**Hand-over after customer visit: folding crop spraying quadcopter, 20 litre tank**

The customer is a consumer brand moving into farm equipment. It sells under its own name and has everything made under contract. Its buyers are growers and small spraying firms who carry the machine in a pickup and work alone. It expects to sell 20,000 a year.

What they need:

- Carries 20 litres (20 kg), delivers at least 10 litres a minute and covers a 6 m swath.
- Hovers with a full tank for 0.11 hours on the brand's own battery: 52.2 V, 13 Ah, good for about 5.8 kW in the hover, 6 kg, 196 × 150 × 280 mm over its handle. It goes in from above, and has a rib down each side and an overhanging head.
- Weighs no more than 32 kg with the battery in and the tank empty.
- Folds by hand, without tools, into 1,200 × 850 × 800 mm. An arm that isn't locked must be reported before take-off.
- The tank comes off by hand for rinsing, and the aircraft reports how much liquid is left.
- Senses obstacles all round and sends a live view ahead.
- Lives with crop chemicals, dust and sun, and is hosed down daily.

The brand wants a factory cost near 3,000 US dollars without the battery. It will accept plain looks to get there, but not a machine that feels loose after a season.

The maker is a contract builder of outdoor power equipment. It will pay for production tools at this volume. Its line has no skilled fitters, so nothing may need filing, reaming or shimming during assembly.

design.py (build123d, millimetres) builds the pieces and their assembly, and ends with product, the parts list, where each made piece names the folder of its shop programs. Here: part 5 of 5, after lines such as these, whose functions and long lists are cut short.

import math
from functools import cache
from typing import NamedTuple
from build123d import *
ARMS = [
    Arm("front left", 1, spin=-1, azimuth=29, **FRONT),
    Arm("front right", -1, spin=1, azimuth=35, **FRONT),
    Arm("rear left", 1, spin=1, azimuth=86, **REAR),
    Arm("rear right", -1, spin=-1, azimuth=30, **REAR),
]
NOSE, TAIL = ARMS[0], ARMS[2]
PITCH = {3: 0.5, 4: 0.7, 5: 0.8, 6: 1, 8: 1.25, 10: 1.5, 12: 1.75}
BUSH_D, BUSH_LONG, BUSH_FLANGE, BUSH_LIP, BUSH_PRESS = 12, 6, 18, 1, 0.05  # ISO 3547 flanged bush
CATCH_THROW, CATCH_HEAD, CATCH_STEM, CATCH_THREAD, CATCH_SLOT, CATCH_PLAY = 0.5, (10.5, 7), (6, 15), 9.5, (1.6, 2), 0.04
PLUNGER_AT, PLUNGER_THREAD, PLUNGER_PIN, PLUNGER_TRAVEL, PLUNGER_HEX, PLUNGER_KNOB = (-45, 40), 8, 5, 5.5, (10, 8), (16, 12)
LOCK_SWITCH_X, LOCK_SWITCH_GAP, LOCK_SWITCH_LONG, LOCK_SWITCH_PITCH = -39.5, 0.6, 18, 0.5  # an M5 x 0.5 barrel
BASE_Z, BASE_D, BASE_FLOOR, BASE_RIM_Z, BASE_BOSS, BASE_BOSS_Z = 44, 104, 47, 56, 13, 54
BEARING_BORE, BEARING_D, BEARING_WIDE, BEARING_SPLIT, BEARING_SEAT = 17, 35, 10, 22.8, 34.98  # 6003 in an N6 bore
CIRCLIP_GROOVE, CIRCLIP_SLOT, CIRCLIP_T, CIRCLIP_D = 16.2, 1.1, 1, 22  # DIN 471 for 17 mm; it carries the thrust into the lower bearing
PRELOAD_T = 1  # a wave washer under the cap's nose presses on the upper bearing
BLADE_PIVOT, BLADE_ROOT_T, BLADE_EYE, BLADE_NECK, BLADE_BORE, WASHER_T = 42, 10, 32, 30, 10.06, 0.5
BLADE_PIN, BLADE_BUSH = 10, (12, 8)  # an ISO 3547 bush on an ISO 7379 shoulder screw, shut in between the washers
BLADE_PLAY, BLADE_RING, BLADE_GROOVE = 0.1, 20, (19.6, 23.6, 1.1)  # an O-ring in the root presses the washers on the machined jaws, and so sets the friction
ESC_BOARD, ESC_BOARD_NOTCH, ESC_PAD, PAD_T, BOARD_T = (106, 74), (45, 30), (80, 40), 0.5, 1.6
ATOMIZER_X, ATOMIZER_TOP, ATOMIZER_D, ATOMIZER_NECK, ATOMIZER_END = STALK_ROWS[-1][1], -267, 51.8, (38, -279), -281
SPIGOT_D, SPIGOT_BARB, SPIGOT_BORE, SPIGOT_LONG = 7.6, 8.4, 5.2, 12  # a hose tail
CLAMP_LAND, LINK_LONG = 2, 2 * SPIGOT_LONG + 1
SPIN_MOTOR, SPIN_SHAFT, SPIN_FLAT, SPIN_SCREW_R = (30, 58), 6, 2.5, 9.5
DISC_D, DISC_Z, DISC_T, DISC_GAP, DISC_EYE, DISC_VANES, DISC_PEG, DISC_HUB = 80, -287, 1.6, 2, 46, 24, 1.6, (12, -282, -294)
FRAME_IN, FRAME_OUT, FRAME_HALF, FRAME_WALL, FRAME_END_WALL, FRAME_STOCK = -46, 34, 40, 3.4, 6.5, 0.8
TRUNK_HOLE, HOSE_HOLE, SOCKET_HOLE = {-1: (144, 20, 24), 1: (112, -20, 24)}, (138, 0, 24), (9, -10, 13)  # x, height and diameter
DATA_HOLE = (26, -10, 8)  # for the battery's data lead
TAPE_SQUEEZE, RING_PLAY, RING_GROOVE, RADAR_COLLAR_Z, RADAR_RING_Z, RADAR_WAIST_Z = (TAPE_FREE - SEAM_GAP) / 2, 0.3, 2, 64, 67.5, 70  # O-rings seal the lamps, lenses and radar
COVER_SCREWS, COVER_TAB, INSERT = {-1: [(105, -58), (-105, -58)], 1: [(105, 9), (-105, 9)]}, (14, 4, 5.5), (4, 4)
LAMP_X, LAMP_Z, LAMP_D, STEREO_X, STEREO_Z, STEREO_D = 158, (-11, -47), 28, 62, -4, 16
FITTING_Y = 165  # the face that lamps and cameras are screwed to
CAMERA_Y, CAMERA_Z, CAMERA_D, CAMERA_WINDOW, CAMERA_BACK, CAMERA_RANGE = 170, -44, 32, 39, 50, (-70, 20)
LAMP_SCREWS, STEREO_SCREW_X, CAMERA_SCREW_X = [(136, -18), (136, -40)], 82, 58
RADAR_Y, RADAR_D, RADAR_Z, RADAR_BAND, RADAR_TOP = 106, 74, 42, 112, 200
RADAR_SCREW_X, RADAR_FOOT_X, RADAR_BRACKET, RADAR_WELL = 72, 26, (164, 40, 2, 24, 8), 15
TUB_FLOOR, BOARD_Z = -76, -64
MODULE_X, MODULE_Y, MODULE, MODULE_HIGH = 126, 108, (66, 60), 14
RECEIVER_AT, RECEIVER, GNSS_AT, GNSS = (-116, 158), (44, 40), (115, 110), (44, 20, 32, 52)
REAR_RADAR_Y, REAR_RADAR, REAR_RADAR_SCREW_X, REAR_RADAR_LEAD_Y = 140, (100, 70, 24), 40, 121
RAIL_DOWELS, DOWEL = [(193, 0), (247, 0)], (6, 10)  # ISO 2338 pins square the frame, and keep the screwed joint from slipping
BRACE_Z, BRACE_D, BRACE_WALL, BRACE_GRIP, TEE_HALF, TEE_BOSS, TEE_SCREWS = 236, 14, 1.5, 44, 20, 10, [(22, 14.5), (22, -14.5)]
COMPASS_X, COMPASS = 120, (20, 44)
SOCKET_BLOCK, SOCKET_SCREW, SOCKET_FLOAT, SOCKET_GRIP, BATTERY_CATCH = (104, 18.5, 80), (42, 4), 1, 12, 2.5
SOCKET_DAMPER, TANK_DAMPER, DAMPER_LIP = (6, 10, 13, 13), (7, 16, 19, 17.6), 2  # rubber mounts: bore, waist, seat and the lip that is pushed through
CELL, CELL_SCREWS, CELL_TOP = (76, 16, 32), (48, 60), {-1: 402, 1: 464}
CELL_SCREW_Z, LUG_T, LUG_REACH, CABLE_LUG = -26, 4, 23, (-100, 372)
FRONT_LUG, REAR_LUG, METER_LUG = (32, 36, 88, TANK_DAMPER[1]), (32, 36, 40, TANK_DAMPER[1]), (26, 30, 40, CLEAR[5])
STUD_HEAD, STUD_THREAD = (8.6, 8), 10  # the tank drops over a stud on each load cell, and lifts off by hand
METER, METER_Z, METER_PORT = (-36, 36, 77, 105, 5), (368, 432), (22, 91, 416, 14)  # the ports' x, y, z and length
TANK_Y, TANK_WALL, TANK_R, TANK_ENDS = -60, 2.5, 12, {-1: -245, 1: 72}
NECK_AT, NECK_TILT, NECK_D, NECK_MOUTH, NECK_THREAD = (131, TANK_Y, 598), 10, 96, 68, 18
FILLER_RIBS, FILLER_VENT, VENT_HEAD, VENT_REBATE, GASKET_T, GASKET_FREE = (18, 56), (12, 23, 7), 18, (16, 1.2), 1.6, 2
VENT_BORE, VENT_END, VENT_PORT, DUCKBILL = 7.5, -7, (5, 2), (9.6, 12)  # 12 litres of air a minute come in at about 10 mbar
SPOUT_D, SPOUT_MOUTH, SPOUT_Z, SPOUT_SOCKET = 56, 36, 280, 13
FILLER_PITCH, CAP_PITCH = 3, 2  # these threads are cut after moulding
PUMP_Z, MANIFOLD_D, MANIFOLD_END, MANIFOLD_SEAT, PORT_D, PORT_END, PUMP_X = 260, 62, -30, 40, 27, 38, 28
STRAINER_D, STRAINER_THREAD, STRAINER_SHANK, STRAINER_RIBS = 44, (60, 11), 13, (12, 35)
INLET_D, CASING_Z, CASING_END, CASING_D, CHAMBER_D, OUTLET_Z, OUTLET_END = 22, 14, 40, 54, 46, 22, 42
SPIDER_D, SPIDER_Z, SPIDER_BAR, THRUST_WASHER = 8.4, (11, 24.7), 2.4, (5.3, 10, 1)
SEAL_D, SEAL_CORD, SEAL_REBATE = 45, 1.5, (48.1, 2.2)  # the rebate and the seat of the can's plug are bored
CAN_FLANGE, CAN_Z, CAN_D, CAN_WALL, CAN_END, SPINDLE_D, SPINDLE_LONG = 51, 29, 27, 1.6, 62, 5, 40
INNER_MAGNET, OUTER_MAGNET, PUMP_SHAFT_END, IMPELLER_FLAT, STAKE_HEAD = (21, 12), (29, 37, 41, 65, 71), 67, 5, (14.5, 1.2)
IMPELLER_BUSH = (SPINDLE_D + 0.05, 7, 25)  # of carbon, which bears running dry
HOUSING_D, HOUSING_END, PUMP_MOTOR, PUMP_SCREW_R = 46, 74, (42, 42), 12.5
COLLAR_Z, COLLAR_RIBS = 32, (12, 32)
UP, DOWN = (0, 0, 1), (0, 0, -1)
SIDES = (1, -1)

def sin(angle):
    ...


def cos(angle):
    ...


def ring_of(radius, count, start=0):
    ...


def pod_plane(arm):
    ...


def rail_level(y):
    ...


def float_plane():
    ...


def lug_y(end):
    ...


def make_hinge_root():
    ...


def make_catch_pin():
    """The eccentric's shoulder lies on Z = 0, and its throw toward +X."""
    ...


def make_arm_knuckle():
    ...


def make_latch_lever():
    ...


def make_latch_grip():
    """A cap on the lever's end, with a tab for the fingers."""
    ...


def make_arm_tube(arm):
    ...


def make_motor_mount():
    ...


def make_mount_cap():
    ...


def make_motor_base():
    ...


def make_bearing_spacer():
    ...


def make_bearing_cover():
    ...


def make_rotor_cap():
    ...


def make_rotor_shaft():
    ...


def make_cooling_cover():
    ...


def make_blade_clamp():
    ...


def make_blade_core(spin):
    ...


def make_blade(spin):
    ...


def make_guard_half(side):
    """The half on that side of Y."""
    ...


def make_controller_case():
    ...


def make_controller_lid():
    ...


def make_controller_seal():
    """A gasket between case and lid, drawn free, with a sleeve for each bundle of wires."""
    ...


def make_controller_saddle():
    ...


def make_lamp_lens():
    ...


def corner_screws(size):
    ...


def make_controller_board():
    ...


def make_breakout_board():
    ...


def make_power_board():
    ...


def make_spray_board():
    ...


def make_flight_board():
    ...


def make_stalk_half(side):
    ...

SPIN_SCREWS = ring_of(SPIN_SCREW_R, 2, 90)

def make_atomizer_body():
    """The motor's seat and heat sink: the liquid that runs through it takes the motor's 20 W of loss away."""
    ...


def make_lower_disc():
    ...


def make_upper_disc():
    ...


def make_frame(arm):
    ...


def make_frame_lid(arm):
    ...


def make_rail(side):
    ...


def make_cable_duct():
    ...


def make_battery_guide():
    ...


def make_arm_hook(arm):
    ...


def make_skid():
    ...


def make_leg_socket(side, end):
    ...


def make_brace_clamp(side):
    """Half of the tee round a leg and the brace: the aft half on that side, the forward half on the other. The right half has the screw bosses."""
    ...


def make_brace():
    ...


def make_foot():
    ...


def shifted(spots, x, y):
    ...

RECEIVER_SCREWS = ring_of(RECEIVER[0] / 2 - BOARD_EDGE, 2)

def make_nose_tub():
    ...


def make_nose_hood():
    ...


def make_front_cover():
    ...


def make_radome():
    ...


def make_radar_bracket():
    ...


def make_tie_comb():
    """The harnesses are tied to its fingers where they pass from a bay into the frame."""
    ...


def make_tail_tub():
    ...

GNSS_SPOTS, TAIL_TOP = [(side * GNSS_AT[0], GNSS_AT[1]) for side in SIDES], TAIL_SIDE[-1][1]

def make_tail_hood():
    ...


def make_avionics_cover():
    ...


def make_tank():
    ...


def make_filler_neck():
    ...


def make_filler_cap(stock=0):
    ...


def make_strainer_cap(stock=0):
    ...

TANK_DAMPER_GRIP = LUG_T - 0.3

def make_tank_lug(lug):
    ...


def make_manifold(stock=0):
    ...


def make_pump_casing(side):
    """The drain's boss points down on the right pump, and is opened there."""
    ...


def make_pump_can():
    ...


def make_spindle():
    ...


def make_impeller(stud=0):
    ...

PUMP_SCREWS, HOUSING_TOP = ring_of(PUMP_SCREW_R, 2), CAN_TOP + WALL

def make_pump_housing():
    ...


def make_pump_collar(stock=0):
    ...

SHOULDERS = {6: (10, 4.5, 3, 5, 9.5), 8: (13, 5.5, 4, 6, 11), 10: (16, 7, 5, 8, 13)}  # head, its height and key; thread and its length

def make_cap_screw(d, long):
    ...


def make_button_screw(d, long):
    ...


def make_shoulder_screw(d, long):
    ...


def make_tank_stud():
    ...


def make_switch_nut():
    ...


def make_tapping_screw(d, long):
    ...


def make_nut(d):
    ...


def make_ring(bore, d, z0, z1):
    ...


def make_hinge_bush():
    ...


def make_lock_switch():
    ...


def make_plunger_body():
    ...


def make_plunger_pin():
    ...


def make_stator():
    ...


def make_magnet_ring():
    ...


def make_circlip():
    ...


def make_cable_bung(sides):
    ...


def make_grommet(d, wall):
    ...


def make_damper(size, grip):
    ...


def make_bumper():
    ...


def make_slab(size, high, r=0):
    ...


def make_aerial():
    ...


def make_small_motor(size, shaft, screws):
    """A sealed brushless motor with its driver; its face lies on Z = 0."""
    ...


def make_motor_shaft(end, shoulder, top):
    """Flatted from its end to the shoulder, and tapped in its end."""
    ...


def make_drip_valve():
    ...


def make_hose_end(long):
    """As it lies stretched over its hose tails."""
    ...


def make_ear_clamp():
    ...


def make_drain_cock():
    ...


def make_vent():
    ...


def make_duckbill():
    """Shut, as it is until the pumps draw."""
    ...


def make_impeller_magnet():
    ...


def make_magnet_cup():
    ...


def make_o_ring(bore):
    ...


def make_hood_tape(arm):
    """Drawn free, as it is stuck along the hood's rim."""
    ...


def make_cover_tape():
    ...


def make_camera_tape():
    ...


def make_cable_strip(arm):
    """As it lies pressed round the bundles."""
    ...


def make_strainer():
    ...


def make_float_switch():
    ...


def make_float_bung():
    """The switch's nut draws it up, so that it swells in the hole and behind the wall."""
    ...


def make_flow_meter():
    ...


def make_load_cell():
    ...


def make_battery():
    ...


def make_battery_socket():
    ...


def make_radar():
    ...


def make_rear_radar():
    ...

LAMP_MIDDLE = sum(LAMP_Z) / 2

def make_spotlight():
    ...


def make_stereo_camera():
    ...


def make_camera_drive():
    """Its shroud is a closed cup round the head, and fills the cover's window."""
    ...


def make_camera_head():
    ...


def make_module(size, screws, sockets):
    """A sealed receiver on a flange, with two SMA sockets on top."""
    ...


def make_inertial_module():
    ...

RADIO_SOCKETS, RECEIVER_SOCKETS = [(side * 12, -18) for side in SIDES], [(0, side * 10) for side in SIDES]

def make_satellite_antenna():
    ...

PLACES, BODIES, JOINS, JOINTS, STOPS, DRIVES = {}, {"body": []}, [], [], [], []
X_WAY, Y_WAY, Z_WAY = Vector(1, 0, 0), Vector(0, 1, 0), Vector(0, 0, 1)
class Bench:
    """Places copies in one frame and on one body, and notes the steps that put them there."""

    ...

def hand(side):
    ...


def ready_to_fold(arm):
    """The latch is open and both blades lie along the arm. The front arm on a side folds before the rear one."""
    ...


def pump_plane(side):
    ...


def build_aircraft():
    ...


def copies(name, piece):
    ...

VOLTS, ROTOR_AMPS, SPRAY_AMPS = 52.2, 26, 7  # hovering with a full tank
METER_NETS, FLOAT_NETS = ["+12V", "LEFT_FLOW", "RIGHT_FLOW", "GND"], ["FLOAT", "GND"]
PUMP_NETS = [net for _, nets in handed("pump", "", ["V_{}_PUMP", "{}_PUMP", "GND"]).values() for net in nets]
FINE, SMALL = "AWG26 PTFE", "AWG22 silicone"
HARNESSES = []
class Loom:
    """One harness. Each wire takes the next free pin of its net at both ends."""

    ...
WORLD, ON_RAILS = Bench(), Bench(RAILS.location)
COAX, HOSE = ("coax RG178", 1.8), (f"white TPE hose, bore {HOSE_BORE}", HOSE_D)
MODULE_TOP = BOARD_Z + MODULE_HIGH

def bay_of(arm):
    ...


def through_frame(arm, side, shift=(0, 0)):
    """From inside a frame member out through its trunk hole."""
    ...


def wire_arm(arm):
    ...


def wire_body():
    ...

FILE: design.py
def wire_bays():
    nose, tail = bay_of(NOSE), bay_of(TAIL)
    units = [("radio", "Radio module-1", nose, (12 - MODULE_X, MODULE_Y + 16, MODULE_TOP), UP, 0.5, 60),
             ("camera", "Camera drive-1", nose, (-12, FITTING_Y - 16, CAMERA_Z + CAMERA_BACK / 2), UP, 0.3, 80),
             ("stereo", "Stereo camera-1", nose, (36, FITTING_Y - 14, STEREO_Z), -Y_WAY, 0.2, 65),
             ("radar", "Radar-1", nose, (0, RADAR_Y, RADAR_Z), DOWN, 0.8, 150),
             *((f"{hand(-side)} lamp", f"Spotlight-{k}", nose, (side * LAMP_SCREWS[0][0], FITTING_Y - 3, LAMP_MIDDLE), -Y_WAY, 0.2, 105) for k, side in enumerate(SIDES, 1)),
             ("radar", "Rear radar-1", tail, (0, REAR_RADAR_LEAD_Y, TUB_FLOOR), UP, 0.4, 80),
             ("receiver", "Satellite receiver-1", tail, (RECEIVER_AT[0] + 7, RECEIVER_AT[1], MODULE_TOP), UP, 0.2, 60)]
    for socket, copy, bay, at, out, amps, long in units:
        loom = Loom(copy.replace("-", " lead "), "@front cover")
        loom.lead("unit", copy, bay, at, out)
        loom.wire("board", "unit", loom.plug("board", "Breakout board" if bay is nose else "Spray board", socket), amps=amps)
        loom.run("board", long, "unit", cover="twisted")

    links = [("flight link", ("Breakout board", "flight"), ("Flight board", "breakout"), FINE, 0.2, 40),
             ("spray supply", ("Power board", "spray"), ("Spray board", "supply"), "AWG16 silicone", SPRAY_AMPS, 100)]
    for name, start, end, size, amps, long in links:
        loom = Loom(name, "Spray board-1")
        loom.plug("start", *start)
        loom.wire("start", "end", loom.plug("end", *end), size, amps)
        loom.run("start", long, "end")

    for number, (spot, socket, long) in enumerate(zip(GNSS_SPOTS, shifted(RECEIVER_SOCKETS, *RECEIVER_AT), (290, 130)), 1):
        loom = Loom(f"satellite antenna {number}", "@front cover")
        loom.lead("antenna", f"Satellite antenna-{number}", tail, (*spot, TAIL_TOP - 12), DOWN)
        loom.lead("receiver", "Satellite receiver-1", tail, (*socket, MODULE_TOP + 5), UP, "SMA")
        loom.cable("receiver", "antenna", *COAX)
        loom.run("receiver", long, "antenna")


def wire_tank():
    feed, loom = Loom("tank feed", "Spray board-1"), Loom("tank", "@tank")
    nets = feed.plug("board", "Spray board", "tank", fitted_in_place=True)
    loom.couple("plug", feed, WORLD, (CABLE_LUG[0], 170, CABLE_LUG[1] + 12), (0, -cos(15), -sin(15)), "push-pull 12")
    feed.tie("comb", TAIL, -5)
    feed.run("board", 165, "comb", 167, *through_frame(TAIL, -1, (-5, -2)), "plug", cover="braid")
    feed.wire("board", "plug", PUMP_NETS, SMALL, SPRAY_AMPS / 4)
    feed.wire("board", "plug", METER_NETS + FLOAT_NETS)
    loom.hold("lug", WORLD, (CABLE_LUG[0], lug_y(1), CABLE_LUG[1] - 3), Y_WAY, tie="Meter lug-2")
    loom.run("plug", 44, "lug", cover="braid")
    for k, (side, lead) in enumerate(zip(SIDES, (310, 190))):
        pump, name = Bench(pump_plane(side).location), f"{hand(side)} pump"
        loom.lead(name, f"Pump motor-{k + 1}", pump, (PUMP_MOTOR[0] / 2, 0, HOUSING_END + 10), X_WAY)
        loom.wire("plug", name, nets[3 * k:3 * k + 3], SMALL, SPRAY_AMPS / 4)
        loom.run(name, lead, WORLD.point(-90, 74, 345), "lug", cover="sleeve")

        hose = Loom(f"{name} hose", f"@{name} drive")
        x, y, _, long = METER_PORT
        hose.lead("pump", f"Pump casing {hand(side)}-1", pump, (OUTLET_END, 0, OUTLET_Z), X_WAY, "fitting")
        hose.lead("meter", "Flow meter-1", WORLD, (side * x, y, METER_Z[0] - long), DOWN, "fitting")
        hose.cable("pump", "meter", *HOSE)
        hose.run("pump", 170, "meter")
    loom.lead("meter", "Flow meter-1", WORLD, (METER[0], lug_y(1), METER_Z[0] + 6), -X_WAY)
    loom.lead("float", "Float switch-1", Bench(float_plane().location), (0, 0, 14), UP)
    for name, nets in (("meter", METER_NETS), ("float", FLOAT_NETS)):
        loom.wire("plug", name, nets)
    loom.run("meter", 75, "lug", cover="sleeve")
    loom.run("float", 100, WORLD.point(-102, 80, 345), "lug", cover="sleeve")


def harnesses():
    wire_body()
    for arm in ARMS:
        wire_arm(arm)
    wire_tank()
    wire_bays()
    return HARNESSES


# ---------------------------------------------------------------- Product

DARK, BLACK, GREY = "#22242a paint", "#1c1d21 plastic", "#8a8f98 plastic"
DIE_CAST, FORGED, EXTRUDED, SHEET = ("aluminium A380", DARK), ("aluminium 7075-T6", DARK), ("aluminium 6061-T6", DARK), ("aluminium 5052-H32", "aluminium")
NYLON = ("PA6-GF30", BLACK)
WETTED, WELDED, TANK, COVER, BOARD = ("PP-GF30", BLACK), ("HDPE", BLACK), ("HDPE", "#e9e3d6 plastic"), ("ASA", GREY), ("FR4", "green")


def made(folder, grade, **more):
    return {"folder": folder, "material": grade[0], "finish": grade[1], **more}


def bought(name, material, finish, grams, **more):
    return {"bought": name, "material": material, "finish": finish, "grams": grams, **more}


def thread(d, start, end, male=False, pitch=None):
    return {"male": male, "d": d, "pitch": pitch or PITCH[d], "from": start, "to": end}


def threads(d, z0, z1, spots=((0, 0),), **more):
    return [thread(d, (*spot, z0), (*spot, z1), **more) for spot in spots]


def shoulder_screw(d, long, grams):
    m, end = SHOULDERS[d][3:]
    return bought(f"shoulder screw ISO 7379 {d} x {long}, M{m}", "stainless steel 304", "stainless steel", grams, threads=threads(m, -long, -long - end, male=True))


PEAK_THRUST, PUMP_BAR = 290, 1.7
CELL_THREADS = threads(5, 0, -12) + [thread(5, (x, -CELL[1] / 2, CELL_SCREW_Z), (x, CELL[1] / 2, CELL_SCREW_Z)) for x in CELL_SCREWS]


def flows():
    """From the tank through the strainer and each pump."""
    return [{"of": "water", "bar": PUMP_BAR, "in": (0, TANK_Y, SPOUT_Z + SPOUT_SOCKET), "out": pump_plane(side).from_local_coords((OUTLET_END - 2, 0, OUTLET_Z)), "bore": 4} for side in SIDES]


def loads():
    """A front and a rear rotor at full thrust, and a pump against a shut outlet."""
    thrusts = [{"on": f"Motor mount-{ARMS.index(arm) + 1}", "newtons": PEAK_THRUST, "way": pod_plane(arm).z_dir, "at": pod_plane(arm).offset(BASE_Z).origin} for arm in (NOSE, TAIL)]
    return [*thrusts, {"in": "Pump casing left-1", "bar": PUMP_BAR}]


def show():
    arm = ARMS[1]
    stowed = ready_to_fold(arm)
    safety = f"{arm.name} safety catch"
    folding = [({safety: stowed.pop(safety)}, 0.2), (stowed, 0.5), ({f"{arm.name} arm": arm.fold}, 0.9)]
    steps = [{"move": move, "seconds": seconds} for move, seconds in folding]
    steps += [{"move": dict.fromkeys(move, 0), "seconds": seconds} for move, seconds in reversed(folding)] + [{"light": True, "seconds": 0.3}]
    for turns, tilt in ((2, CAMERA_RANGE[0]), (6, 0)):
        move = {f"{one.name} rotor": 360 * turns for one in ARMS} | {f"{hand(side)} disc": 1080 * turns for side in SIDES} | {f"{hand(side)} pump": 720 * (turns - 2) for side in SIDES}
        steps.append({"move": move | {"camera": tilt}, "seconds": 1.8, "steady": True})
    return steps


if __name__ == "__main__":
    order = build_aircraft()
    assembly = Compound(children=[
        *copies("Front frame", make_frame(NOSE)),  # Front frame
        *copies("Rear frame", make_frame(TAIL)),  # Rear frame
        *copies("Front frame lid", make_frame_lid(NOSE)),  # Front frame lid
        *copies("Rear frame lid", make_frame_lid(TAIL)),  # Rear frame lid
        *copies("Rail left", make_rail(1)),  # Rail left
        *copies("Rail right", make_rail(-1)),  # Rail right
        *copies("Cable duct", make_cable_duct()),  # Cable duct
        *copies("Battery guide", make_battery_guide()),  # Battery guide
        *copies("Front arm hook", make_arm_hook(NOSE)),  # Front arm hook
        *copies("Rear arm hook", make_arm_hook(TAIL)),  # Rear arm hook
        *copies("Skid", make_skid()),  # Skid
        *copies("Leg socket front left", make_leg_socket(1, -1)),  # Leg socket front left
        *copies("Leg socket front right", make_leg_socket(-1, -1)),  # Leg socket front right
        *copies("Leg socket rear left", make_leg_socket(1, 1)),  # Leg socket rear left
        *copies("Leg socket rear right", make_leg_socket(-1, 1)),  # Leg socket rear right
        *copies("Foot", make_foot()),  # Foot
        *copies("Brace", make_brace()),  # Brace
        *copies("Brace clamp left", make_brace_clamp(1)),  # Brace clamp left
        *copies("Brace clamp right", make_brace_clamp(-1)),  # Brace clamp right
        *copies("Nose tub", make_nose_tub()),  # Nose tub
        *copies("Nose hood", make_nose_hood()),  # Nose hood
        *copies("Front cover", make_front_cover()),  # Front cover
        *copies("Radome", make_radome()),  # Radome
        *copies("Radar bracket", make_radar_bracket()),  # Radar bracket
        *copies("Tie comb", make_tie_comb()),  # Tie comb
        *copies("Tail tub", make_tail_tub()),  # Tail tub
        *copies("Tail hood", make_tail_hood()),  # Tail hood
        *copies("Avionics cover", make_avionics_cover()),  # Avionics cover
        *copies("Breakout board", make_breakout_board()),  # Breakout board
        *copies("Flight board", make_flight_board()),  # Flight board
        *copies("Power board", make_power_board()),  # Power board
        *copies("Spray board", make_spray_board()),  # Spray board
        *copies("Controller board", make_controller_board()),  # Controller board
        *copies("Hinge root", make_hinge_root()),  # Hinge root
        *copies("Catch pin", make_catch_pin()),  # Catch pin
        *copies("Arm knuckle", make_arm_knuckle()),  # Arm knuckle
        *copies("Latch lever", make_latch_lever()),  # Latch lever
        *copies("Latch grip", make_latch_grip()),  # Latch grip
        *copies("Arm tube front left", make_arm_tube(ARMS[0])),  # Arm tube front left
        *copies("Arm tube front right", make_arm_tube(ARMS[1])),  # Arm tube front right
        *copies("Arm tube rear left", make_arm_tube(ARMS[2])),  # Arm tube rear left
        *copies("Arm tube rear right", make_arm_tube(ARMS[3])),  # Arm tube rear right
        *copies("Motor mount", make_motor_mount()),  # Motor mount
        *copies("Mount cap", make_mount_cap()),  # Mount cap
        *copies("Motor base", make_motor_base()),  # Motor base
        *copies("Bearing spacer", make_bearing_spacer()),  # Bearing spacer
        *copies("Bearing cover", make_bearing_cover()),  # Bearing cover
        *copies("Rotor cap", make_rotor_cap()),  # Rotor cap
        *copies("Rotor shaft", make_rotor_shaft()),  # Rotor shaft
        *copies("Cooling cover", make_cooling_cover()),  # Cooling cover
        *copies("Blade clamp", make_blade_clamp()),  # Blade clamp
        *copies("Blade clockwise", make_blade(-1)),  # Blade clockwise
        *copies("Blade anticlockwise", make_blade(1)),  # Blade anticlockwise
        *copies("Blade core clockwise", make_blade_core(-1)),  # Blade core clockwise
        *copies("Blade core anticlockwise", make_blade_core(1)),  # Blade core anticlockwise
        *copies("Guard boss half", make_guard_half(1)),  # Guard boss half
        *copies("Guard screw half", make_guard_half(-1)),  # Guard screw half
        *copies("Controller case", make_controller_case()),  # Controller case
        *copies("Controller lid", make_controller_lid()),  # Controller lid
        *copies("Controller seal", make_controller_seal()),  # Controller seal
        *copies("Controller saddle", make_controller_saddle()),  # Controller saddle
        *copies("Front lamp lens", make_lamp_lens()),  # Front lamp lens
        *copies("Rear lamp lens", make_lamp_lens()),  # Rear lamp lens
        *copies("Stalk boss half", make_stalk_half(1)),  # Stalk boss half
        *copies("Stalk screw half", make_stalk_half(-1)),  # Stalk screw half
        *copies("Atomizer body", make_atomizer_body()),  # Atomizer body
        *copies("Lower disc", make_lower_disc()),  # Lower disc
        *copies("Upper disc", make_upper_disc()),  # Upper disc
        *copies("Tank", make_tank()),  # Tank
        *copies("Filler neck", make_filler_neck()),  # Filler neck
        *copies("Front tank lug", make_tank_lug(FRONT_LUG)),  # Front tank lug
        *copies("Rear tank lug", make_tank_lug(REAR_LUG)),  # Rear tank lug
        *copies("Meter lug", make_tank_lug(METER_LUG)),  # Meter lug
        *copies("Filler cap", make_filler_cap()),  # Filler cap
        *copies("Strainer cap", make_strainer_cap()),  # Strainer cap
        *copies("Manifold", make_manifold()),  # Manifold
        *copies("Pump casing left", make_pump_casing(1)),  # Pump casing left
        *copies("Pump casing right", make_pump_casing(-1)),  # Pump casing right
        *copies("Pump collar", make_pump_collar()),  # Pump collar
        *copies("Pump can", make_pump_can()),  # Pump can
        *copies("Impeller", make_impeller()),  # Impeller
        *copies("Pump housing", make_pump_housing()),  # Pump housing
        *copies("Stator", make_stator()),  # Stator
        *copies("Magnet ring", make_magnet_ring()),  # Magnet ring
        *copies("Bearing outer ring", make_ring(BEARING_SPLIT + 0.1, BEARING_D, 0, BEARING_WIDE)),  # Bearing outer ring
        *copies("Bearing inner ring", make_ring(BEARING_BORE, BEARING_SPLIT, 0, BEARING_WIDE)),  # Bearing inner ring
        *copies("Preload washer", make_ring(BEARING_BORE + 0.2, CIRCLIP_D, 0, PRELOAD_T)),  # Preload washer
        *copies("Circlip", make_circlip()),  # Circlip
        *copies("Blade washer", make_ring(BLADE_BORE, BLADE_EYE - 2, 0, WASHER_T)),  # Blade washer
        *copies("Hinge bush", make_hinge_bush()),  # Hinge bush
        *copies("Blade bush", make_ring(BLADE_BORE, BLADE_BUSH[0] + 2 * BUSH_PRESS, -BLADE_BUSH[1] / 2, BLADE_BUSH[1] / 2)),  # Blade bush
        *copies("Blade friction ring", make_o_ring(BLADE_RING)),  # Blade friction ring
        *copies("Bumper", make_bumper()),  # Bumper
        *copies("Insert", make_ring(3, INSERT[0], -INSERT[1], 0)),  # Insert
        *copies("Dowel", make_ring(0, DOWEL[0], 0, DOWEL[1])),  # Dowel
        *copies("Washer M5", make_ring(5.3, 10, 0, 1)),  # Washer M5
        *copies("Wave washer", make_ring(8.4, 16, 0, 0.5)),  # Wave washer
        *copies("Plunger body", make_plunger_body()),  # Plunger body
        *copies("Plunger pin", make_plunger_pin()),  # Plunger pin
        *copies("Lock switch", make_lock_switch()),  # Lock switch
        *copies("Front cable bung", make_cable_bung([-1])),  # Front cable bung
        *copies("Rear cable bung", make_cable_bung(SIDES)),  # Rear cable bung
        *copies("Trunk grommet", make_grommet(TRUNK_HOLE[1][2], FRAME_WALL)),  # Trunk grommet
        *copies("Battery grommet", make_grommet(SOCKET_HOLE[2], FRAME_WALL)),  # Battery grommet
        *copies("Data grommet", make_grommet(DATA_HOLE[2], FRAME_WALL)),  # Data grommet
        *copies("Socket damper", make_damper(SOCKET_DAMPER, SOCKET_GRIP)),  # Socket damper
        *copies("Tank damper", make_damper(TANK_DAMPER, TANK_DAMPER_GRIP)),  # Tank damper
        *copies("Tank stud", make_tank_stud()),  # Tank stud
        *copies("Thermal pad", make_slab(ESC_PAD, PAD_T)),  # Thermal pad
        *copies("Front cable strip", make_cable_strip(NOSE)),  # Front cable strip
        *copies("Rear cable strip", make_cable_strip(TAIL)),  # Rear cable strip
        *copies("Nose tape", make_hood_tape(NOSE)),  # Nose tape
        *copies("Tail tape", make_hood_tape(TAIL)),  # Tail tape
        *copies("Cover tape", make_cover_tape()),  # Cover tape
        *copies("Camera tape", make_camera_tape()),  # Camera tape
        *copies("Spotlight seal", make_o_ring(LAMP_D - RING_GROOVE)),  # Spotlight seal
        *copies("Stereo seal", make_o_ring(STEREO_D - RING_GROOVE)),  # Stereo seal
        *copies("Radar seal", make_o_ring(RADAR_D - RING_GROOVE)),  # Radar seal
        *copies("Aerial", make_aerial()),  # Aerial
        *copies("Atomizer motor", make_small_motor(SPIN_MOTOR, SPIN_SHAFT, SPIN_SCREWS)),  # Atomizer motor
        *copies("Atomizer shaft", make_motor_shaft(DISC_HUB[2] + 2, DISC_HUB[1], ATOMIZER_TOP + SPIN_MOTOR[1])),  # Atomizer shaft
        *copies("Drip valve", make_drip_valve()),  # Drip valve
        *copies("Link hose", make_hose_end(LINK_LONG)),  # Link hose
        *copies("Hose end", make_hose_end(SPIGOT_LONG)),  # Hose end
        *copies("Ear clamp", make_ear_clamp()),  # Ear clamp
        *copies("Drain cock", make_drain_cock()),  # Drain cock
        *copies("Pump motor", make_small_motor(PUMP_MOTOR, SPIN_SHAFT, PUMP_SCREWS)),  # Pump motor
        *copies("Pump shaft", make_motor_shaft(PUMP_SHAFT_END, OUTER_MAGNET[4], HOUSING_END + PUMP_MOTOR[1])),  # Pump shaft
        *copies("Magnet cup", make_magnet_cup()),  # Magnet cup
        *copies("Impeller magnet", make_impeller_magnet()),  # Impeller magnet
        *copies("Spindle", make_spindle()),  # Spindle
        *copies("Impeller bush", make_ring(IMPELLER_BUSH[0], IMPELLER_BUSH[1] + BUSH_PRESS, 0, IMPELLER_BUSH[2])),  # Impeller bush
        *copies("Thrust washer", make_ring(*THRUST_WASHER[:2], 0, THRUST_WASHER[2])),  # Thrust washer
        *copies("Pump seal", make_o_ring(SEAL_D)),  # Pump seal
        *copies("Strainer", make_strainer()),  # Strainer
        *copies("Strainer gasket", make_ring(STRAINER_D + 0.2, MANIFOLD_D - 3, 0, GASKET_FREE)),  # Strainer gasket
        *copies("Filler gasket", make_ring(NECK_D - 12, NECK_D - 0.5, 0, GASKET_FREE)),  # Filler gasket
        *copies("Vent", make_vent()),  # Vent
        *copies("Vent duckbill", make_duckbill()),  # Vent duckbill
        *copies("Vent seal", make_o_ring(FILLER_VENT[0])),  # Vent seal
        *copies("Float switch", make_float_switch()),  # Float switch
        *copies("Float bung", make_float_bung()),  # Float bung
        *copies("Flow meter", make_flow_meter()),  # Flow meter
        *copies("Load cell", make_load_cell()),  # Load cell
        *copies("Battery", make_battery()),  # Battery
        *copies("Battery socket", make_battery_socket()),  # Battery socket
        *copies("Radar", make_radar()),  # Radar
        *copies("Rear radar", make_rear_radar()),  # Rear radar
        *copies("Spotlight", make_spotlight()),  # Spotlight
        *copies("Spotlight lens", make_ring(0, LAMP_D - 10, -3, 0)),  # Spotlight lens
        *copies("Stereo camera", make_stereo_camera()),  # Stereo camera
        *copies("Camera drive", make_camera_drive()),  # Camera drive
        *copies("Camera head", make_camera_head()),  # Camera head
        *copies("Radio module", make_module(MODULE, corner_screws(MODULE), RADIO_SOCKETS)),  # Radio module
        *copies("Satellite receiver", make_module(RECEIVER, RECEIVER_SCREWS, RECEIVER_SOCKETS)),  # Satellite receiver
        *copies("Satellite antenna", make_satellite_antenna()),  # Satellite antenna
        *copies("Compass", make_ring(BRACE_D, COMPASS[0], -COMPASS[1] / 2, COMPASS[1] / 2)),  # Compass
        *copies("Inertial module", make_inertial_module()),  # Inertial module
        *copies("Screw M3x8", make_cap_screw(3, 8)),  # Screw M3x8
        *copies("Screw M5x12", make_cap_screw(5, 12)),  # Screw M5x12
        *copies("Screw M5x25", make_cap_screw(5, 25)),  # Screw M5x25
        *copies("Screw M5x40", make_cap_screw(5, 40)),  # Screw M5x40
        *copies("Screw M6x10", make_cap_screw(6, 10)),  # Screw M6x10
        *copies("Screw M6x12", make_cap_screw(6, 12)),  # Screw M6x12
        *copies("Screw M6x14", make_cap_screw(6, 14)),  # Screw M6x14
        *copies("Button screw M3x6", make_button_screw(3, 6)),  # Button screw M3x6
        *copies("Button screw M3x8", make_button_screw(3, 8)),  # Button screw M3x8
        *copies("Button screw M4x8", make_button_screw(4, 8)),  # Button screw M4x8
        *copies("Button screw M4x10", make_button_screw(4, 10)),  # Button screw M4x10
        *copies("Button screw M4x12", make_button_screw(4, 12)),  # Button screw M4x12
        *copies("Button screw M5x10", make_button_screw(5, 10)),  # Button screw M5x10
        *copies("Button screw M5x30", make_button_screw(5, 30)),  # Button screw M5x30
        *copies("Shoulder screw 6x16", make_shoulder_screw(6, 16)),  # Shoulder screw 6x16
        *copies("Shoulder screw 8x25", make_shoulder_screw(8, 25)),  # Shoulder screw 8x25
        *copies("Shoulder screw 10x20", make_shoulder_screw(10, 20)),  # Shoulder screw 10x20
        *copies("Shoulder screw 10x70", make_shoulder_screw(10, 70)),  # Shoulder screw 10x70
        *copies("Tapping screw 2.9x9.5", make_tapping_screw(2.9, 9.5)),  # Tapping screw 2.9x9.5
        *copies("Tapping screw 3.5x9.5", make_tapping_screw(3.5, 9.5)),  # Tapping screw 3.5x9.5
        *copies("Tapping screw 3.5x13", make_tapping_screw(3.5, 13)),  # Tapping screw 3.5x13
        *copies("Tapping screw 3.5x22", make_tapping_screw(3.5, 22)),  # Tapping screw 3.5x22
        *copies("Lock nut M4", make_nut(4)),  # Lock nut M4
        *copies("Lock nut M5", make_nut(5)),  # Lock nut M5
        *copies("Lock nut M6", make_nut(6)),  # Lock nut M6
        *copies("Lock nut M8", make_nut(8)),  # Lock nut M8
        *copies("Thin nut M12", make_nut(12)),  # Thin nut M12
        *copies("Switch nut", make_switch_nut()),  # Switch nut
    ])

    product = {
        "name": "Crop spraying quadcopter, 20 litres",
        "yearly": 20000,
        "pieces": {
            "Front frame": made("front_frame", DIE_CAST),
            "Rear frame": made("rear_frame", DIE_CAST),
            "Front frame lid": made("front_frame_lid", COVER),
            "Rear frame lid": made("rear_frame_lid", COVER),
            "Rail left": made("rail_left", EXTRUDED),

            "Rail right": made("rail_right", EXTRUDED),
            "Cable duct": made("cable_duct", ("PVC", BLACK)),
            "Battery guide": made("battery_guide", EXTRUDED),
            "Front arm hook": made("front_arm_hook", NYLON),
            "Rear arm hook": made("rear_arm_hook", NYLON),
            "Skid": made("skid", EXTRUDED),
            "Leg socket front left": made("leg_socket_front_left", DIE_CAST),
            "Leg socket front right": made("leg_socket_front_right", DIE_CAST),
            "Leg socket rear left": made("leg_socket_rear_left", DIE_CAST),
            "Leg socket rear right": made("leg_socket_rear_right", DIE_CAST),
            "Foot": made("foot", ("rubber EPDM", "black rubber")),
            "Brace": made("brace", EXTRUDED),
            "Brace clamp left": made("brace_clamp_left", NYLON),
            "Brace clamp right": made("brace_clamp_right", NYLON),
            "Nose tub": made("nose_tub", COVER),
            "Nose hood": made("nose_hood", COVER),
            "Front cover": made("front_cover", COVER),
            "Radome": made("radome", COVER),
            "Radar bracket": made("radar_bracket", SHEET),
            "Tie comb": made("tie_comb", SHEET),
            "Tail tub": made("tail_tub", COVER),
            "Tail hood": made("tail_hood", COVER),
            "Avionics cover": made("avionics_cover", DIE_CAST),
            "Breakout board": made("breakout_board", BOARD),
            "Flight board": made("flight_board", BOARD),
            "Power board": made("power_board", BOARD),
            "Spray board": made("spray_board", BOARD),
            "Controller board": made("controller_board", BOARD),
            "Hinge root": made("hinge_root", FORGED),
            "Catch pin": made("catch_pin", ("stainless steel 420", "stainless steel"), threads=threads(CATCH_STEM[0], -CATCH_STEM[1], CATCH_THREAD - CATCH_STEM[1], male=True)),
            "Arm knuckle": made("arm_knuckle", FORGED),
            "Latch lever": made("latch_lever", (FORGED[0], "black anodised aluminium")),
            "Latch grip": made("latch_grip", NYLON),
            "Arm tube front left": made("arm_tube_front_left", EXTRUDED),
            "Arm tube front right": made("arm_tube_front_right", EXTRUDED),
            "Arm tube rear left": made("arm_tube_rear_left", EXTRUDED),
            "Arm tube rear right": made("arm_tube_rear_right", EXTRUDED),
            "Motor mount": made("motor_mount", DIE_CAST),
            "Mount cap": made("mount_cap", DIE_CAST),
            "Motor base": made("motor_base", DIE_CAST),
            "Bearing spacer": made("bearing_spacer", ("aluminium 6061-T6", "aluminium")),
            "Bearing cover": made("bearing_cover", SHEET),
            "Rotor cap": made("rotor_cap", DIE_CAST),
            "Rotor shaft": made("rotor_shaft", ("stainless steel 420", "stainless steel")),
            "Cooling cover": made("cooling_cover", NYLON),
            "Blade clamp": made("blade_clamp", FORGED),
            "Blade clockwise": made("blade_clockwise", NYLON),
            "Blade anticlockwise": made("blade_anticlockwise", NYLON),
            "Blade core clockwise": made("blade_core_clockwise", NYLON),
            "Blade core anticlockwise": made("blade_core_anticlockwise", NYLON),
            "Guard boss half": made("guard_boss_half", NYLON),
            "Guard screw half": made("guard_screw_half", NYLON),
            "Controller case": made("controller_case", DIE_CAST),
            "Controller lid": made("controller_lid", NYLON),
            "Controller seal": made("controller_seal", ("TPE", "black rubber")),
            "Controller saddle": made("controller_saddle", NYLON),
            "Front lamp lens": made("lamp_lens", ("PC", "#e8402c plastic")),
            "Rear lamp lens": made("lamp_lens", ("PC", "#35d07a plastic")),
            "Stalk boss half": made("stalk_boss_half", NYLON),
            "Stalk screw half": made("stalk_screw_half", NYLON),
            "Atomizer body": made("atomizer_body", DIE_CAST),
            "Lower disc": made("lower_disc", ("acetal (POM)", BLACK)),
            "Upper disc": made("upper_disc", ("acetal (POM)", BLACK)),
            "Tank": made("tank", TANK),
            "Filler neck": made("filler_neck", WELDED, threads=threads(NECK_D, 0, -NECK_THREAD, male=True, pitch=FILLER_PITCH)),
            "Front tank lug": made("front_tank_lug", TANK),
            "Rear tank lug": made("rear_tank_lug", TANK),
            "Meter lug": made("meter_lug", TANK),
            "Filler cap": made("filler_cap", WETTED, threads=threads(NECK_D, 0, -NECK_THREAD, pitch=FILLER_PITCH)),
            "Strainer cap": made("strainer_cap", WETTED, threads=threads(STRAINER_THREAD[0], 0, -STRAINER_THREAD[1], pitch=CAP_PITCH)),
            "Manifold": made("manifold", WELDED, threads=threads(STRAINER_THREAD[0], MANIFOLD_END, MANIFOLD_END + STRAINER_THREAD[1], male=True, pitch=CAP_PITCH)),
            "Pump casing left": made("pump_casing_left", WELDED, threads=threads(CASING_D, CAN_Z, CASING_END, male=True, pitch=CAP_PITCH)),
            "Pump casing right": made("pump_casing_right", WELDED, threads=threads(CASING_D, CAN_Z, CASING_END, male=True, pitch=CAP_PITCH)),
            "Pump collar": made("pump_collar", WETTED, threads=threads(CASING_D, 0, COLLAR_Z - HOUSING_TOP, pitch=CAP_PITCH)),
            "Pump can": made("pump_can", WETTED),
            "Impeller": made("impeller", WETTED, set=True),
            "Pump housing": made("pump_housing", WETTED),
            "Stator": bought("frameless outrunner motor 100 x 33, 48 rpm/V, 52 V 4000 W", "copper", "copper", 850),
            "Magnet ring": bought("frameless outrunner motor 100 x 33, 48 rpm/V, 52 V 4000 W", "steel", DARK, 380),
            "Bearing outer ring": {"bought": "BEARING 6003", "finish": "steel"},
            "Bearing inner ring": {"bought": "BEARING 6003", "finish": "steel"},
            "Preload washer": bought("wave spring washer 17 x 22, 1.8 free", "spring steel", "steel", 0.5, flexible=True),
            "Circlip": bought("circlip DIN 471 17 x 1", "spring steel", "blackened steel", 1, flexible=True),
            "Blade washer": bought("PTFE friction washer 10 x 30 x 0.5", "PTFE", "white plastic", 0.7),
            "Hinge bush": bought("flanged bush ISO 3547 10 x 12 x 7, PTFE on steel", "steel", "steel", 2.5),
            "Blade bush": bought("bush ISO 3547 10 x 12 x 8, PTFE on steel", "steel", "steel", 2),
            "Blade friction ring": {"bought": "ORING 20x1.5", "finish": "black rubber"},
            "Bumper": bought("push-in rubber bumper 8 x 5 for a 4 mm hole", "rubber EPDM", "black rubber", 0.4),
            "Insert": {"bought": "INSERT M3x4", "finish": "brass"},
            "Dowel": {"bought": "ISO2338 6x10", "finish": "stainless steel"},
            "Washer M5": {"bought": "ISO7089 M5", "finish": "stainless steel"},
            "Wave washer": {"bought": "DIN137 M8", "finish": "stainless steel"},
            "Plunger body": bought("sprung index plunger M8 with 5 mm pin, knob and rest position", "stainless steel 304", "blackened steel", 7, threads=threads(PLUNGER_THREAD, 0, -PLUNGER_THREAD, male=True)),
            "Plunger pin": bought("sprung index plunger M8 with 5 mm pin, knob and rest position", "stainless steel 304", BLACK, 6),
            "Lock switch": bought("inductive proximity switch M5 x 0.5, 18 long, 12 V 10 mA, 1 mm on all metals", "stainless steel 304", "stainless steel", 3, threads=threads(5, 0, -LOCK_SWITCH_LONG, male=True, pitch=LOCK_SWITCH_PITCH)),
            "Front cable bung": bought("slit foam cable bung 44, one hole", "foam", "black foam", 2),
            "Rear cable bung": bought("slit foam cable bung 44, two holes", "foam", "black foam", 2),
            "Trunk grommet": bought("cable grommet 24 mm", "rubber EPDM", "black rubber", 0.7),
            "Battery grommet": bought("cable grommet 13 mm", "rubber EPDM", "black rubber", 0.4),
            "Data grommet": bought("cable grommet 8 mm", "rubber EPDM", "black rubber", 0.2),
            "Socket damper": bought("anti-vibration grommet 6 x 10, 45 Shore A", "rubber EPDM", "black rubber", 1.2),
            "Tank damper": bought("anti-vibration grommet 7 x 16, 45 Shore A", "rubber EPDM", "black rubber", 2.4),
            "Tank stud": bought("snap stud M5 for a 7 mm grommet", "stainless steel 304", "stainless steel", 6, threads=threads(5, 0, -STUD_THREAD, male=True)),
            "Thermal pad": bought("thermal pad 80 x 40 x 0.5, self-adhesive", "silicone", "grey rubber", 4),
            "Front cable strip": bought("split foam cable entry strip 22 x 5, self-adhesive, 180 long", "foam", "black foam", 2),
            "Rear cable strip": bought("split foam cable entry strip 22 x 5, self-adhesive, 180 long", "foam", "black foam", 2),
            "Nose tape": bought("self-adhesive closed-cell foam sealing tape 2.5 x 1.5, 590 long", "foam", "black foam", 0.4),
            "Tail tape": bought("self-adhesive closed-cell foam sealing tape 2.5 x 1.5, 960 long", "foam", "black foam", 0.6),
            "Cover tape": bought("self-adhesive closed-cell foam sealing tape 2.5 x 1.5, 950 long", "foam", "black foam", 0.6),
            "Camera tape": bought("self-adhesive closed-cell foam sealing tape 2.5 x 1.5, 160 long", "foam", "black foam", 0.1),
            "Spotlight seal": {"bought": "ORING 26x1.5", "finish": "black rubber"},
            "Stereo seal": {"bought": "ORING 14x1.5", "finish": "black rubber"},
            "Radar seal": {"bought": "ORING 72x1.5", "finish": "black rubber"},
            "Aerial": bought("rod antenna 2.4 and 5.8 GHz with lead", "TPE", BLACK, 22),
            "Atomizer motor": bought("sealed brushless motor 30 x 58 with driver, cooled through its flange, 52 V 120 W", "aluminium", DARK, 175, threads=threads(3, 0, 6, SPIN_SCREWS)),
            "Atomizer shaft": bought("sealed brushless motor 30 x 58 with driver, cooled through its flange, 52 V 120 W", "stainless steel 316", "stainless steel", 15, threads=threads(3, DISC_HUB[2] + 2, DISC_HUB[2] + 10)),
            "Drip valve": bought("anti-drip check valve 0.2 bar with two hose tails, FKM seat", "PP", BLACK, 3),
            "Link hose": bought("TPE hose 10 x 7, 25 long", "TPE", "white plastic", 1),
            "Hose end": bought("TPE hose 10 x 7", "TPE", "white plastic", 0.5),
            "Ear clamp": bought("stepless ear clamp 10.5 x 5 x 0.5", "stainless steel 304", "stainless steel", 0.9, flexible=True),
            "Drain cock": bought("drain cock M6 with sealing ring", "PP", BLACK, 3, threads=threads(6, 0, -11, male=True)),
            "Pump motor": bought("sealed brushless motor 42 x 42 with driver, 52 V 90 W", "aluminium", DARK, 150, threads=threads(3, 0, 6, PUMP_SCREWS)),
            "Pump shaft": bought("sealed brushless motor 42 x 42 with driver, 52 V 90 W", "stainless steel 316", "stainless steel", 9, threads=threads(3, PUMP_SHAFT_END, PUMP_SHAFT_END + 8)),
            "Magnet cup": bought("steel drive cup of a magnetic coupling 37 mm, 0.3 N m", "steel", "steel", 70),
            "Impeller magnet": bought("four-pole ring magnet 21 x 12 x 12 with flatted bore, sealed in PP", "neodymium magnet", BLACK, 18),
            "Spindle": bought("ceramic pin 5 x 40", "ceramic", "white plastic", 3),
            "Impeller bush": bought("carbon graphite bush 5 x 7 x 25", "graphite", BLACK, 0.9),
            "Thrust washer": bought("ceramic washer 5.3 x 10 x 1", "ceramic", "white plastic", 0.2),
            "Pump seal": {"bought": "ORING 45x1.5", "finish": "black rubber"},
            "Strainer": bought("strainer insert 44 mm, 50 mesh", "stainless steel 316", "stainless steel", 14),
            "Strainer gasket": bought("flat gasket 44 x 59 x 2", "rubber FKM", "black rubber", 4),
            "Filler gasket": bought("flat gasket 84 x 95 x 2", "rubber FKM", "black rubber", 5),
            "Vent": bought("screw-in air inlet valve M12 with FKM duckbill, bore 7.5, opens at 5 mbar", "PP", BLACK, 2, threads=threads(12, 3, VENT_END, male=True)),
            "Vent duckbill": bought("screw-in air inlet valve M12 with FKM duckbill, bore 7.5, opens at 5 mbar", "rubber FKM", "black rubber", 0.8),
            "Vent seal": {"bought": "ORING 12x1.5", "finish": "black rubber"},
            "Float switch": bought("float level switch with compression bung 20 mm", "PP", BLACK, 14),
            "Float bung": bought("float level switch with compression bung 20 mm", "rubber FKM", "black rubber", 4),
            "Flow meter": bought("two-channel electromagnetic flow meter 12 V with push-in ports 10 mm", "PP", BLACK, 150, threads=threads(5, METER_Z[1], METER_Z[1] - 10, [(0, lug_y(1))])),
            "Load cell": bought("single-point load cell 30 kg", "aluminium", "aluminium", 70, threads=CELL_THREADS),
            "Battery": bought("lithium flight battery 14S 52.2 V 13 Ah with fuse, protection board, switch, thermistor, CAN gauge and sprung latch", "PC", "#3a3d42 plastic", 6000),
            "Battery socket": bought("blade battery socket 60 V 200 A, 320 A peak, with two data contacts and leads", "PA6-GF30 V0", BLACK, 170),
            "Radar": bought("phased array radar module 360 degrees, 12 V 9 W", "aluminium", "#33384a plastic", 320, threads=threads(4, RADAR_Z, RADAR_Z + 8, ring_of(RADAR_FOOT_X, 2))),
            "Rear radar": bought("downward and rear radar module 12 V 4 W", "PC", GREY, 130, threads=threads(4, 0, -8, ring_of(REAR_RADAR_SCREW_X, 2))),
            "Spotlight": bought("twin LED spotlight with driver and enable line, 52 V 8 W", "aluminium", BLACK, 45),
            "Spotlight lens": bought("twin LED spotlight with driver and enable line, 52 V 8 W", "glass", "white plastic", 2),
            "Stereo camera": bought("stereo vision module 12 V 2 W", "aluminium", BLACK, 55),
            "Camera drive": bought("one-axis gimbal camera 12 MP with servo drive, 12 V 3 W", "aluminium", BLACK, 35),
            "Camera head": bought("one-axis gimbal camera 12 MP with servo drive, 12 V 3 W", "aluminium", "#2c3a3c plastic", 22),
            "Radio module": bought("video and control radio module 12 V 6 W", "aluminium", "aluminium", 75),
            "Satellite receiver": bought("two-antenna RTK receiver module 12 V 2 W", "aluminium", "aluminium", 50),
            "Satellite antenna": bought("helical GNSS antenna with M12 stud and lead", "ASA", GREY, 40, threads=threads(12, 0, -12, male=True)),
            "Compass": bought("clip-on compass module 12 V with lead", "PA6", BLACK, 12),
            "Inertial module": bought("sealed inertial module with two sensors on a damped block, CAN, 12 V 0.6 W", "aluminium", "aluminium", 45),
            "Screw M3x8": {"bought": "ISO4762 M3x8", "finish": "stainless steel"},
            "Screw M5x12": {"bought": "ISO4762 M5x12 with thread lock patch", "finish": "stainless steel"},
            "Screw M5x25": {"bought": "ISO4762 M5x25", "finish": "stainless steel"},
            "Screw M5x40": {"bought": "ISO4762 M5x40", "finish": "stainless steel"},
            "Screw M6x10": {"bought": "ISO4762 M6x10 with thread lock patch", "finish": "stainless steel"},
            "Screw M6x12": {"bought": "ISO4762 M6x12 with thread lock patch", "finish": "stainless steel"},
            "Screw M6x14": {"bought": "ISO4762 M6x14 with thread lock patch", "finish": "stainless steel"},
            "Button screw M3x6": {"bought": "ISO7380 M3x6", "finish": "stainless steel"},
            "Button screw M3x8": {"bought": "ISO7380 M3x8", "finish": "stainless steel"},
            "Button screw M4x8": {"bought": "ISO7380 M4x8", "finish": "stainless steel"},
            "Button screw M4x10": {"bought": "ISO7380 M4x10", "finish": "stainless steel"},
            "Button screw M4x12": {"bought": "ISO7380 M4x12", "finish": "stainless steel"},
            "Button screw M5x10": {"bought": "ISO7380 M5x10", "finish": "stainless steel"},
            "Button screw M5x30": {"bought": "ISO7380 M5x30", "finish": "stainless steel"},
            "Shoulder screw 6x16": shoulder_screw(6, 16, 7),
            "Shoulder screw 8x25": shoulder_screw(8, 25, 17),
            "Shoulder screw 10x20": shoulder_screw(10, 20, 27),
            "Shoulder screw 10x70": shoulder_screw(10, 70, 58),
            "Tapping screw 2.9x9.5": {"bought": "TAPPING 2.9x9.5", "finish": "stainless steel"},
            "Tapping screw 3.5x9.5": {"bought": "TAPPING 3.5x9.5", "finish": "stainless steel"},
            "Tapping screw 3.5x13": {"bought": "TAPPING 3.5x13", "finish": "stainless steel"},
            "Tapping screw 3.5x22": {"bought": "TAPPING 3.5x22", "finish": "stainless steel"},
            "Lock nut M4": {"bought": "ISO10511 M4", "finish": "stainless steel"},
            "Lock nut M5": {"bought": "ISO7040 M5", "finish": "stainless steel"},
            "Lock nut M6": {"bought": "ISO7040 M6", "finish": "stainless steel"},
            "Lock nut M8": {"bought": "ISO7040 M8", "finish": "stainless steel"},
            "Thin nut M12": {"bought": "ISO4035 M12", "finish": "stainless steel"},
            "Switch nut": {"bought": "ISO4035 M5x0.5", "finish": "stainless steel"},
        },
        "bodies": BODIES,
        "joins": JOINS,
        "joints": sorted(JOINTS, key=lambda joint: ("body", "arm", "rotor").index(joint["on"].split()[-1])),
        "stops": STOPS,
        "bends": [[f"Bumper-{k}", f"Arm tube {arm.name}-1"] for k, arm in enumerate(ARMS[::2] + ARMS[1::2], 1)],
        "drives": DRIVES,
        "balances": True,
        "tools": [{"on": "Tank-1", "at": (0, TANK_Y, rail_level(TANK_Y)), "payload_kg": 20}],
        "carries": [{"on": ["Tank-1"], "newtons": 200}],
        # Rails. VBAT: battery, 52.2 V, 112 A hovering with a full tank; the battery's own switch cuts everything, and the aircraft has no stop button.
        #   VSPRAY: power board, 52.2 V, 7 A behind a 15 A fuse. Each spotlight and each converter of the breakout board has its own 1 A fuse.
        #   +12V (radio, gimbal camera, lock switches: 0.8 A), +12V_B (radar, stereo camera: 0.9 A) and +12V_C: converters on the breakout board, 1 A each.
        #   +12V_FLIGHT (flight board, inertial module: 0.25 A): through a diode from +12V_C, which feeds nothing else, and through another from +12V.
        #   +12V of the tail: converter on the spray board, 1 A. +3V3: a regulator on each board.
        # Rotor motors: one controller board each, by the motor harness; its supply and motor bus come by the arm harness from the breakout board (front),
        #   and from the power and spray boards (rear). Disc motors: spray board, rear arm harnesses. Pump motors, flow meter and float: spray board, tank harness.
        # Lock switches and load cells: breakout board (front) and spray board (rear), a lead each. Radar, stereo camera, gimbal camera, spotlights and radio:
        #   breakout board. Rear radar, compass, satellite receiver and the battery's gauge: spray board. The flight board commands both buses through the flight link and the bus trunk.
        "harnesses": harnesses(),
        "order": order,
        "show": show(),
        "spec": {"grams": 32000, "volts": VOLTS, "watts": 5800, "run_hours": 0.11, "flows": flows(), "loads": loads()},
    }
